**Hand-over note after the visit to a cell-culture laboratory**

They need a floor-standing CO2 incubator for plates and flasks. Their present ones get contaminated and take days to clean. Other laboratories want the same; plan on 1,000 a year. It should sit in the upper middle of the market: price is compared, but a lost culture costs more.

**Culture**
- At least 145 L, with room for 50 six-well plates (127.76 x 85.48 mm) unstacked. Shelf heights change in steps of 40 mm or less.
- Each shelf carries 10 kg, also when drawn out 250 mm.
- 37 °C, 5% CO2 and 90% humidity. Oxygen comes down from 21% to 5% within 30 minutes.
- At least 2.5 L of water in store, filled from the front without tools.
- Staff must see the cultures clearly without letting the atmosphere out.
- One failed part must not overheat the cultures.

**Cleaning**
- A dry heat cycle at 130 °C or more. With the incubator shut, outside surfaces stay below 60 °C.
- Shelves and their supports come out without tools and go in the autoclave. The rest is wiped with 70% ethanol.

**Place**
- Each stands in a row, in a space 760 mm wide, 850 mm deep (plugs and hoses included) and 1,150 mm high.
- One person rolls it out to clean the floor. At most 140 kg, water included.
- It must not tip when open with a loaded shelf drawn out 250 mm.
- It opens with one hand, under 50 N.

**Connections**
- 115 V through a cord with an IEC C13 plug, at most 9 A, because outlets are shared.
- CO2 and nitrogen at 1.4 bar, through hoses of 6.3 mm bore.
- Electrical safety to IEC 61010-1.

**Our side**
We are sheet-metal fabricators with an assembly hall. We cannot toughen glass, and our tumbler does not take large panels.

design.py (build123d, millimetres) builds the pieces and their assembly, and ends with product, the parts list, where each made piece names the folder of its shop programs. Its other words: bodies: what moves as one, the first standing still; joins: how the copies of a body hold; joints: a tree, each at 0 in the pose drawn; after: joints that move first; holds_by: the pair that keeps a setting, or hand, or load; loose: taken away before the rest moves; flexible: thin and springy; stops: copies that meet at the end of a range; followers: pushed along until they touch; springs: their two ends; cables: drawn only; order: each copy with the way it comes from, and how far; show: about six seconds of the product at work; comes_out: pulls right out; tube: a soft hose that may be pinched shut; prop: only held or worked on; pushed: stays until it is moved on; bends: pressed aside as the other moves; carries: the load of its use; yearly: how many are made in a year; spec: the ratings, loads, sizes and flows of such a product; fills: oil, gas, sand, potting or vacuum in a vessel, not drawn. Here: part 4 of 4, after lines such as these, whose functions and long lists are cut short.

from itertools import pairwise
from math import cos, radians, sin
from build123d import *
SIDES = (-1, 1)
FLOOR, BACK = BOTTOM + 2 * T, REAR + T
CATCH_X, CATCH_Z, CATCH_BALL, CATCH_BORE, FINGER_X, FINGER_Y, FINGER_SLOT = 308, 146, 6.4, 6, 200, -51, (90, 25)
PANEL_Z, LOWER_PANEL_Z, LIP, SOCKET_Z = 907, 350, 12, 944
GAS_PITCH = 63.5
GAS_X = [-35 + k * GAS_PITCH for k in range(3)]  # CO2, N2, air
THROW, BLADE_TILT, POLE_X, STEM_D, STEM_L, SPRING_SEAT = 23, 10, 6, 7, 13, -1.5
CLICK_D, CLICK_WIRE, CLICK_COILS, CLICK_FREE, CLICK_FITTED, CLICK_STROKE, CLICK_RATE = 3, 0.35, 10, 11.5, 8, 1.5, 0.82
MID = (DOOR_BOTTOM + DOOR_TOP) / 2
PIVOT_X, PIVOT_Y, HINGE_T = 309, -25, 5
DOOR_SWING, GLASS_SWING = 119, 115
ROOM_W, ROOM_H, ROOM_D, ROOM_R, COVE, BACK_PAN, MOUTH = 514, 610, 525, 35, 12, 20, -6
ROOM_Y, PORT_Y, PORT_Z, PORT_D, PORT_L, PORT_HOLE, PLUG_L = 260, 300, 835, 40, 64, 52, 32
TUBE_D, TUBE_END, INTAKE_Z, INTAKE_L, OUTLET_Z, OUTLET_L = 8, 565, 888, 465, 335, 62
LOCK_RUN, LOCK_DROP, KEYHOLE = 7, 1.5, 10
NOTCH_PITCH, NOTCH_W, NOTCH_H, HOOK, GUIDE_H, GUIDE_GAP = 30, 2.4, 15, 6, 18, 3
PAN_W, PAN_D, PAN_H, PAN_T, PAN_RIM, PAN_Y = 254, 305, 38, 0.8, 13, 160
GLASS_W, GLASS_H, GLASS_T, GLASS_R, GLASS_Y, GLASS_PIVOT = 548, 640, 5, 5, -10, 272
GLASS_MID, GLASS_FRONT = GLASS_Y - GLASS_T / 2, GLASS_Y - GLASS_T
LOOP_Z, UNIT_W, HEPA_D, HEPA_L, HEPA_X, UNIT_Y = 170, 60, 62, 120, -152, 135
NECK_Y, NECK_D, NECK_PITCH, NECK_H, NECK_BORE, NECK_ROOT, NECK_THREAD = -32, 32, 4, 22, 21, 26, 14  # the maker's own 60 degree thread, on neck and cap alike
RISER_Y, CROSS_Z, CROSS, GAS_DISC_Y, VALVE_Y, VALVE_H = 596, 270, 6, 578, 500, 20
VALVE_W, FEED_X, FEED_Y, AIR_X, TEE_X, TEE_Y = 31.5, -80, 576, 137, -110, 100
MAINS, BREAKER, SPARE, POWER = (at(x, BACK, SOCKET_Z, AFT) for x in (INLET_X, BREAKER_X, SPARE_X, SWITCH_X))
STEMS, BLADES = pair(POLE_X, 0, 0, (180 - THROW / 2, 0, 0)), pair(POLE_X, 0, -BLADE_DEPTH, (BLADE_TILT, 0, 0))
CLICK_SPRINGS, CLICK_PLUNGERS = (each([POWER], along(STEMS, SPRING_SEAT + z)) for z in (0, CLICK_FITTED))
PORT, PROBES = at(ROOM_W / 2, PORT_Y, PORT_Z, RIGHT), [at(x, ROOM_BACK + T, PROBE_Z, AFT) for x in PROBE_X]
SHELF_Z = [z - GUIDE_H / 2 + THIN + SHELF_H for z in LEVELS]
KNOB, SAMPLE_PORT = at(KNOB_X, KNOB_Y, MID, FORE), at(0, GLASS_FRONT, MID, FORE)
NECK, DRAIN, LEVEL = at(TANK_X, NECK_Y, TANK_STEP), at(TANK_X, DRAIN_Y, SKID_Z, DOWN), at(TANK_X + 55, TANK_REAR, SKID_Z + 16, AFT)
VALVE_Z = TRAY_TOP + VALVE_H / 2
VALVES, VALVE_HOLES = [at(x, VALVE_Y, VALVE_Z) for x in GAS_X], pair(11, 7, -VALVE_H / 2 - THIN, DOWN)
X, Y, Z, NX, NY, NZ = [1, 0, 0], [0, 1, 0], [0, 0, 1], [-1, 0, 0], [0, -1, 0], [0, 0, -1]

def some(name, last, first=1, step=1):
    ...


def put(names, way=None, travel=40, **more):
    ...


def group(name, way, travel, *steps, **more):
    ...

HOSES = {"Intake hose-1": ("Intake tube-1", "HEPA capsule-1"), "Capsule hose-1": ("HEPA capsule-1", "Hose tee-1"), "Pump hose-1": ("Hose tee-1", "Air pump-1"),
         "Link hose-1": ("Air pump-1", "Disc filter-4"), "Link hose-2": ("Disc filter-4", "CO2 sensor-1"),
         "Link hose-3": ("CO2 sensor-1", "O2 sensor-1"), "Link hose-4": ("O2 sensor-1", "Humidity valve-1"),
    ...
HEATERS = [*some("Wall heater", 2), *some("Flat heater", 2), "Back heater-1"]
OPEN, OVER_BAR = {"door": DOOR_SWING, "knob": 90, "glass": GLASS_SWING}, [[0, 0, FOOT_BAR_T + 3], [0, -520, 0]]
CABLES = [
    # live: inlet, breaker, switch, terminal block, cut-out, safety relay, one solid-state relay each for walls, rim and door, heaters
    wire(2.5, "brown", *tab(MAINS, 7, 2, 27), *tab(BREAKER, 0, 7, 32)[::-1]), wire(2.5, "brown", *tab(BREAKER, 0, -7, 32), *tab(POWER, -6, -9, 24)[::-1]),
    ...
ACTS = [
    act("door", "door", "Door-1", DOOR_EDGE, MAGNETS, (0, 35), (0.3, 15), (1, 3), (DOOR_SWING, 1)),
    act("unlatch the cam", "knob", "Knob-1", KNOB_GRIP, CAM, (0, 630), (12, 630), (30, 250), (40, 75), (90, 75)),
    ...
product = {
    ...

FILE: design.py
    "joints": [  # the castors stand parked on their pads and the feet are locked, so neither has a joint
        {"name": "door", "type": "hinge", "on": "cabinet", "moves": "door", "at": [PIVOT_X, PIVOT_Y, MID], "axis": Z, "range": [0, DOOR_SWING],
         "holds_by": ["Long magnet-1", "Frame-1"]},
        {"name": "glass", "type": "hinge", "on": "cabinet", "moves": "glass", "at": [GLASS_PIVOT, GLASS_MID, MID], "axis": Z, "range": [0, GLASS_SWING],
         "after": {"door": DOOR_SWING, "knob": 90}},
        {"name": "knob", "type": "hinge", "on": "glass", "moves": "knob", "at": KNOB.position, "axis": Y, "after": {"door": DOOR_SWING},
         "holds_by": ["Wave washer-1", "Knob-1"]},  # it has no stop; a quarter turn either way frees the glass
        *[{"name": f"shelf {k}", "type": "slide", "on": "cabinet", "moves": f"shelf {k}", "at": [0, ROOM_Y, z], "axis": NY, "range": [0, 450],
           "comes_out": True, "after": OPEN} for k, z in enumerate(SHELF_Z, 1)],
        {"name": "plate", "type": "slide", "on": "shelf 3", "moves": "plate", "at": [0, 110, SHELF_Z[2]], "axis": Z, "range": [0, 40], "loose": True,
         "after": {**OPEN, "shelf 3": 220}},
        {"name": "pan", "type": "slide", "on": "cabinet", "moves": "pan", "at": [0, PAN_Y, MID - ROOM_H / 2], "axis": Z, "range": [0, 40],
         "loose": True, "after": OPEN},
        {"name": "probe", "type": "slide", "on": "cabinet", "moves": "probe", "at": PROBES[2].position, "axis": NY, "range": [0, 40], "comes_out": True,
         "after": OPEN, "holds_by": ["Humidity probe-1", "Probe socket-1"]},  # the plug's locking ring is left out
        {"name": "valance", "type": "slide", "on": "cabinet", "moves": "valance", "at": [0, 0, CATCH_Z], "axis": NY, "range": [0, 120], "loose": True,
         "after": {"door": DOOR_SWING}, "holds_by": ["Catch grommet-1", "Ball stud-1"]},
        {"name": "cap", "type": "screw", "on": "cabinet", "moves": "cap", "at": NECK.position, "axis": Z, "pitch": NECK_PITCH, "range": [0, 1260],
         "comes_out": True, "after": {"door": DOOR_SWING, "valance": 120}},
        {"name": "rocker", "type": "hinge", "on": "cabinet", "moves": "rocker", "at": POWER.position, "axis": NX, "range": [0, THROW],
         "holds_by": ["Rocker plunger-1", "Contact blade-1"]},
        *[{"name": f"blade {k}", "type": "hinge", "on": "cabinet", "moves": f"blade {k}", "at": (POWER * p).position, "axis": X,
           "range": [0, 2 * BLADE_TILT]} for k, p in enumerate(BLADES, 1)],
        *[{"name": f"plunger {k}", "type": "slide", "on": "rocker", "moves": f"plunger {k}", "at": p.position, "axis": -p.z_axis.direction,
           "range": [0, CLICK_STROKE]} for k, p in enumerate(CLICK_PLUNGERS, 1)],
        *[{"name": f"valve {k}", "type": "slide", "on": "cabinet", "moves": f"valve {k}", "at": p.position, "axis": NY, "range": [0, 2],
           "holds_by": [f"Valve plunger-{k}", f"Gas valve-{k}"]} for k, p in enumerate(VALVES, 1)],
    ],

    "stops": [
        {"joint": "door", "at": 0, "between": ["Long seal-1", "Frame-1"]}, {"joint": "door", "at": DOOR_SWING, "between": ["Door-1", "Frame-1"]},
        {"joint": "glass", "at": 0, "between": ["Glass-1", "Inner gasket-1"]}, {"joint": "glass", "at": GLASS_SWING, "between": ["Glass-1", "Long seal-2"]},
        {"joint": "cap", "at": 0, "between": ["Cap seal-1", "Tank neck-1"]},
        *[{"joint": f"valve {k}", "at": end, "between": [f"Valve plunger-{k}", f"Gas valve-{k}"]} for k in (1, 2, 3) for end in (0, 2)],
        *[{"joint": "rocker", "at": end, "between": ["Rocker-1", "Power switch-1"]} for end in (0, THROW)],
    ],
    "followers": [*[{"joint": f"blade {k}", "between": [f"Contact blade-{k}", "Rocker-1"], "pushed": True} for k in (1, 2)],
                  *[{"joint": f"plunger {k}", "between": [f"Rocker plunger-{k}", f"Contact blade-{k}"], "toward": -1} for k in (1, 2)]],
    "springs": [{"copy": f"Rocker spring-{k}", "from": ["rocker", a.position], "to": [f"plunger {k}", b.position]}
                for k, (a, b) in enumerate(zip(CLICK_SPRINGS, CLICK_PLUNGERS), 1)],
    "bends": [["Inner gasket-1", "Glass-1"], *[[seal, "Frame-1"] for seal in some("Long seal", 2) + some("Short seal", 2)]],
    "cables": CABLES,
    "carries": [{"on": [shelf], "newtons": 111} for shelf in some("Shelf", 4)],
    "fills": [{"in": "Tank floor-1", "of": "water", "litres": 3}],
    "spec": {
        # 750 W is the heat cycle, in which the pump and the 12 V heaters are off; all at once draw 7.5 A
        "volts": 115, "watts": 750, "range_c": [20, 145], "bar": 1.4,
        "size": [686, 743, 1004], "grams": 126000,  # with the platform and 3 L of water
        "mates": [["Culture plate-1", "SBS plate"]],
        "wetted": ["Chamber floor-1", "Chamber roof-1", "Chamber back-1", "Shelf-1", "Guide-1", "Wall bracket-1", "Water pan-1", "Glass-1",
                   "Inner gasket-1", "Port plug-1", "Tank top-1", "Tank floor-1", "Drain boss-1", "Drain plug-1"],
        "meets": ["water", "ethanol", "autoclave"],  # only the pieces that lift out are autoclaved
        "hot": {**{heater: 150 for heater in HEATERS}, "Door heater-1": 130, "Rim heater-1": 90, "Bay heater-1": 45, "Tank heater-1": 45, "Intake sleeve-1": 45},
        "loads": [{"in": "Tank cap-1", "bar": 0.1}],  # the reservoir is always open to the chamber
        "flows": [{"of": "air", "bar": 0.02, "in": [0, TUBE_END - INTAKE_L + 3, INTAKE_Z], "out": [0, TUBE_END - OUTLET_L + 3, OUTLET_Z], "bore": 3.5},
                  {"of": "CO2", "bar": 1.4, "in": [GAS_X[0], BACK + 12, SOCKET_Z], "out": [GAS_X[0] + GAS_PITCH / 2, VALVE_Y, VALVE_Z],
                   "open": {"valve 1": 2}, "shut": {"valve 1": 0}, "bore": 1.5},
                  {"of": "air", "bar": 0.02, "in": [GAS_X[2], BACK + 12, SOCKET_Z], "out": [TEE_X, TEE_Y, LOOP_Z],
                   "open": {"valve 3": 2}, "shut": {"valve 3": 0}, "bore": 1.5}],
        "acts": ACTS,
    },
    "order": [  # "threaded" hoses are bent into place and pushed onto their barbs, with their clamps and sleeves on them; the bay's go onto it at the bench
        put("Deck-1"), put(some("Castor stud", 16), Z),
        *[put([f"Castor-{k}", f"Castor pad-{k}", f"Castor wheel-{k}"], NZ) for k in (1, 2, 3, 4)], put(some("Castor nut", 16), NZ, 90),
        *group("incubator", Z, 60,
               put("Base-1"), put(some("Foot bar", 2), Z), put(some("Bearer", 2) + some("Skid", 2), Z), put("Earth stud-3", NZ),
               *group("left wall", NX, 100, put("Left side-1"), put("Left rail-1", X, 100)),
               *group("right wall", X, 100, put("Right side-1"), put("Right rail-1", NX, 100)), put("Top-1", NY, 650),
               put("Earth nut-3", Z), put(some("Fan", 2), path=OVER_BAR), put(some("Fan screw", 8), NZ),
               *group("front", NY, 650,
                      *group("lower half", None, 0, put("Chamber floor-1"), put(some("Shelf stud", 3, 1, 2), X), put(some("Shelf stud", 7, 5, 2), NX)),
                      *group("upper half", Z, 40, put("Chamber roof-1"), put(some("Shelf stud", 4, 2, 2), X), put(some("Shelf stud", 8, 6, 2), NX),
                             put("Port tube-1", X), put("Tube hanger-1", NZ)),
                      *group("back wall", Y, 450, put("Chamber back-1"), put(["Intake tube-1", "Return tube-1", "Earth weld stud-1", *some("Probe boss", 4)], Y, 450)),
                      *group("flange", NY, 40, put("Chamber flange-1"), put(some("Flange standoff", 10), Y)), put(some("Chamber leg", 2), NZ),
                      *[put(heater, way, 80) for heater, way in zip(HEATERS, (NX, X, NZ, Z, Y))],
                      put([*some("Temperature probe", 2), "Probe socket-1", "Cut-out-1", "Earth nut-5"], Y, 80), put("Humidity probe-1", NY),
                      put("Left insulation-1", NX), put("Right insulation-1", X, 80), put("Flat insulation-1", NZ, 60), put("Flat insulation-2", Z, 60), put("Back insulation-1", Y, 60),
                      *group("frame", NY, 100, put("Frame-1"), put(["Hinge backing-1", *some("Clinch nut", 8, 7)], Y, 100), put([*some("Clinch nut", 4), "Cable clamp-1"], NZ),
                             put([*some("Catch grommet", 2), "Earth stud-4"], NY), put(["Rim heater-1", "Earth nut-4"], Y, 100)),
                      put([*some("Flange screw", 4), "Door switch-1"], NY)),
               put(some("Frame screw", 3, 1, 2), NX), put(some("Frame screw", 4, 2, 2), X), put(some("Valance shoe", 2), NZ), put(some("Frame screw", 8, 5), NZ),
               *[step for k in (1, 2, 3, 4) for step in group(f"foot {k}", NZ, 40, put(f"Foot-{k}"), put(f"Foot nut-{k}", Z))]),
        put(some("Deck bolt", 4), NZ, 60),
        *group("bay", NY, 500,
               put("Sensor bay-1"), put(some("Clinch nut", 6, 5), Y), put(["Bay heater-1", "Capsule clip-1"], Z, 100),
               put("Clip screw-1", NX), put(["HEPA capsule-1", *some("Bay bush", 2)], Y, 100),
               *group("train", Z, 100, put("Air pump-1"), *[put(name, Y) for k in (1, 2, 3, 4) for name in (f"Link hose-{k}", HOSES[f"Link hose-{k}"][1])]),
               put(some("Unit screw", 8), X), put("Pump hose-1", in_place="threaded"), put("Hose tee-1", NX, 20), put("Capsule hose-1", in_place="threaded")),
        *group("tank", NY, 560,
               put("Tank top-1"), put("Tank neck-1", Z), put([*some("Tank stub", 2), *some("Weld stud", 6, 5), "Probe boss-5"], Y),
               put("Tank floor-1", NZ, 100), put("Drain boss-1", NZ), put("Drain plug-1", NZ), put("Level sensor-1", Y), put("Tank heater-1", NX)),
        put(some("Base screw", 2) + some("Tank nut", 2), Y),
        *group("drawer", Y, 380,
               put("Tray-1"), put("Rear panel-1", Y), put([*some("Standoff", 6), "Earth stud-1"], NZ),
               put(["Earth nut-1", "Control board-1", "Power supply-1", "Terminal block-1", *some("Heater relay", 3), *some("Power relay", 2)], Z),
               put(some("Board screw", 6) + some("Relay screw", 12), Z),
               put([*some("Gas inlet", 3), *some("Jack", 3), "Spare plug-1"], Y),
               put(["Power switch-1", "Rocker-1", *some("Rocker spring", 2), *some("Rocker plunger", 2), *some("Contact blade", 2)], Y),
               put([*some("Gas inlet nut", 3), "Mains inlet-1", "Breaker-1"], NY), put([*some("Inlet screw", 2), "Breaker nut-1"], Y), put(some("Inlet nut", 2), NY),
               put(some("Link hose", 7, 5), NY, 20), put(some("Disc filter", 3), NY, 20),
               *group("valves", Z, 40, put(["Gas valve-1", "Valve plunger-1"]), put("Link hose-8", X), put(["Gas valve-2", "Valve plunger-2"], X), put("End cap-1", X)),
               *group("air valve", Z, 40, put(["Gas valve-3", "Valve plunger-3"]), put("End cap-2", NX)),
               put(some("Tray screw", 8), NZ), put([*some("Gas hose", 3), "Feed tail hose-1", "Air tail hose-1"], in_place="threaded"),
               put(some("Hose clamp", 12), in_place="threaded"), put(some("Hose coupling", 2), NZ, 20)),
        put(["Intake hose-1", "Return hose-1"], in_place="threaded"), put("Hose cross-1", NZ, 20),
        put(["Dry hose-1", "Tank hose-1", "Humid hose-1", "Feed hose-1", "Air hose-1"], in_place="threaded"), put(["Intake sleeve-1", "Dry sleeve-1"], in_place="threaded"),
        put("Bay cover-1", NY, 480), put(some("Bay screw", 2), NY), put("Service panel-1", path=[[0, -3, 0], [0, 0, 30], [0, -80, 0]]), put(some("Bay screw", 4, 3), NY),
        {"group": "cover", "steps": [put("Rear cover-1"), put("Earth weld stud-2", NY), put(["Baffle-1", "Earth nut-6"], NY), put([*some("Baffle screw", 2), "Rear plug-1"], Y)]},
        put("@cover", path=[[0, 0, -20], [0, 60, 0]]),
        *group("lower panel", Y, 40, put("Lower panel-1"), put("Earth weld stud-3", NY), put("Earth nut-7", NY)), put(some("Panel screw", 16), Y),
        put("Port ring-1", X), put("Port plug-1", X), put("Inner gasket-1", NY),
        *[put(names, path=[[0, 0, LOCK_DROP], [0, s * LOCK_RUN, 0], [0, 0, KEYHOLE - LOCK_DROP], [-s * 50, 0, 0], [0, -520, 0]])
          for s, names in zip(SIDES, (some("Wall bracket", 2), some("Wall bracket", 4, 3)))],
        *[put(names, path=[[0, 0, LOCK_DROP + 0.2], [0, -LOCK_RUN, 0], [0, 0, HOOK + 0.5], [-s * 30, 0, 0], [0, -520, 0]])
          for s, names in zip(SIDES, (some("Guide", 4), some("Guide", 8, 5)))],
        put(some("Shelf", 4), NY, 540), put(["Water pan-1", "Culture plate-1"], path=[[0, 0, 10], [0, -460, 0]]),
        *group("glass door", NY, 60,
               put("Glass-1"),
               *[step for k, way in ((1, NZ), (2, Z)) for step in (put(f"Clamp liner-{k}", way),
                 *group(f"clamp {k}", way, 40, put(f"Glass clamp-{k}"), put(f"Pivot pin-{k}", way), put(f"Pivot washer-{k}", way)))],
               put(some("Clamp shim", 2), X), put("Knob sleeve-1", NY),
               put([*some("Set screw", 4), "Sample port-1", "Glass pad-1"], NY), put(some("Glass pad", 3, 2), Y), put("Sample port nut-1", Y),
               *[put(name, NY, 50) for name in ("Knob post-1", "Knob-1", "Wave washer-1", "Knob washer-1", "Knob screw-1")], put("Knob washer-2", Y), put("Knob nut-1", Y)),
        put("Glass lug-1", NZ, 20), put("Glass lug-2", Z, 20),
        *group("keeper", NX, 60, put("Keeper plate-1"), put("Keeper-1", NY)), put(some("Flange screw", 10, 5), NY),
        *group("cap", Z, 30, put("Tank cap-1"), put("Cap seal-1", NZ)),
        *group("outer door", NY, 80,
               put("Door-1"), put("Pivot plate-1", Z), put("Pivot plate-2", NZ), put([*some("Weld stud", 4), "Earth weld stud-4"], Y, 80),
               put(some("Door angle", 2), Y, 80), put(["Earth nut-8", "Cable clamp-2"], path=[[0, 20, 0], [0, 0, -40], [0, 60, 0]]),
               put(some("Door spacer", 4), Y, 80), put("Door bush-1", NZ), put(["Door bush-2", "Door plug-1"], Z),
               *group("display", NY, 40, put("Bezel-1"), put("Touchscreen-1", Y), put(some("Screen screw", 4), Y), put("Overlay-1", NY)),
               put(some("Bezel screw", 4), Y, 80), put("Badge-1", NY),
               *group("lining", Y, 80, put("Door liner-1"), put("Earth stud-2", Y), put(["Earth nut-2", "Door heater-1"], NY), put("Door insulation-1", NY)),
               put(some("Liner screw", 4), Y, 60),
               *group("magnetic gasket", Y, 40,
                      put("Short seal-1"), put("Short magnet-1", X, 650), put(some("Long seal", 2), NZ), put(some("Long magnet", 2), NZ, 750),
                      *group("last side", NZ, 40, put("Short seal-2"), put("Short magnet-2", X, 650)))),
        *group("lower hinge", NZ, 20, put("Hinge bracket-1"), put("Hinge pin-1", Z)), put(some("Hinge screw", 7, 5), NY, 100),
        *group("upper hinge", Z, 40, put("Hinge plate-1"), put("Hinge pin-2", NZ)), put("Hinge blank-1", Z),
        put([*some("Hinge screw", 4), "Harness bush-1", "Pin bush-1"], Z), put("Hinge cover-1", Z),
        *group("valance", NY, 120, put("Valance-1"), put(some("Ball stud", 2), Y),
               *[put(f"Ball stud nut-{k}", path=[[0, -20, 0], [x, 0, 0], [0, 60, 0]]) for k, x in ((1, 40), (2, -40))]),
    ],
    "show": [{"move": {"door": DOOR_SWING}, "seconds": 1.5}, {"move": {"knob": 90}, "seconds": 0.7}, {"move": {"glass": GLASS_SWING}, "seconds": 1.3},
             {"move": {"shelf 3": 220}, "seconds": 1.2}, {"move": {"plate": 40}, "seconds": 0.8}],
}
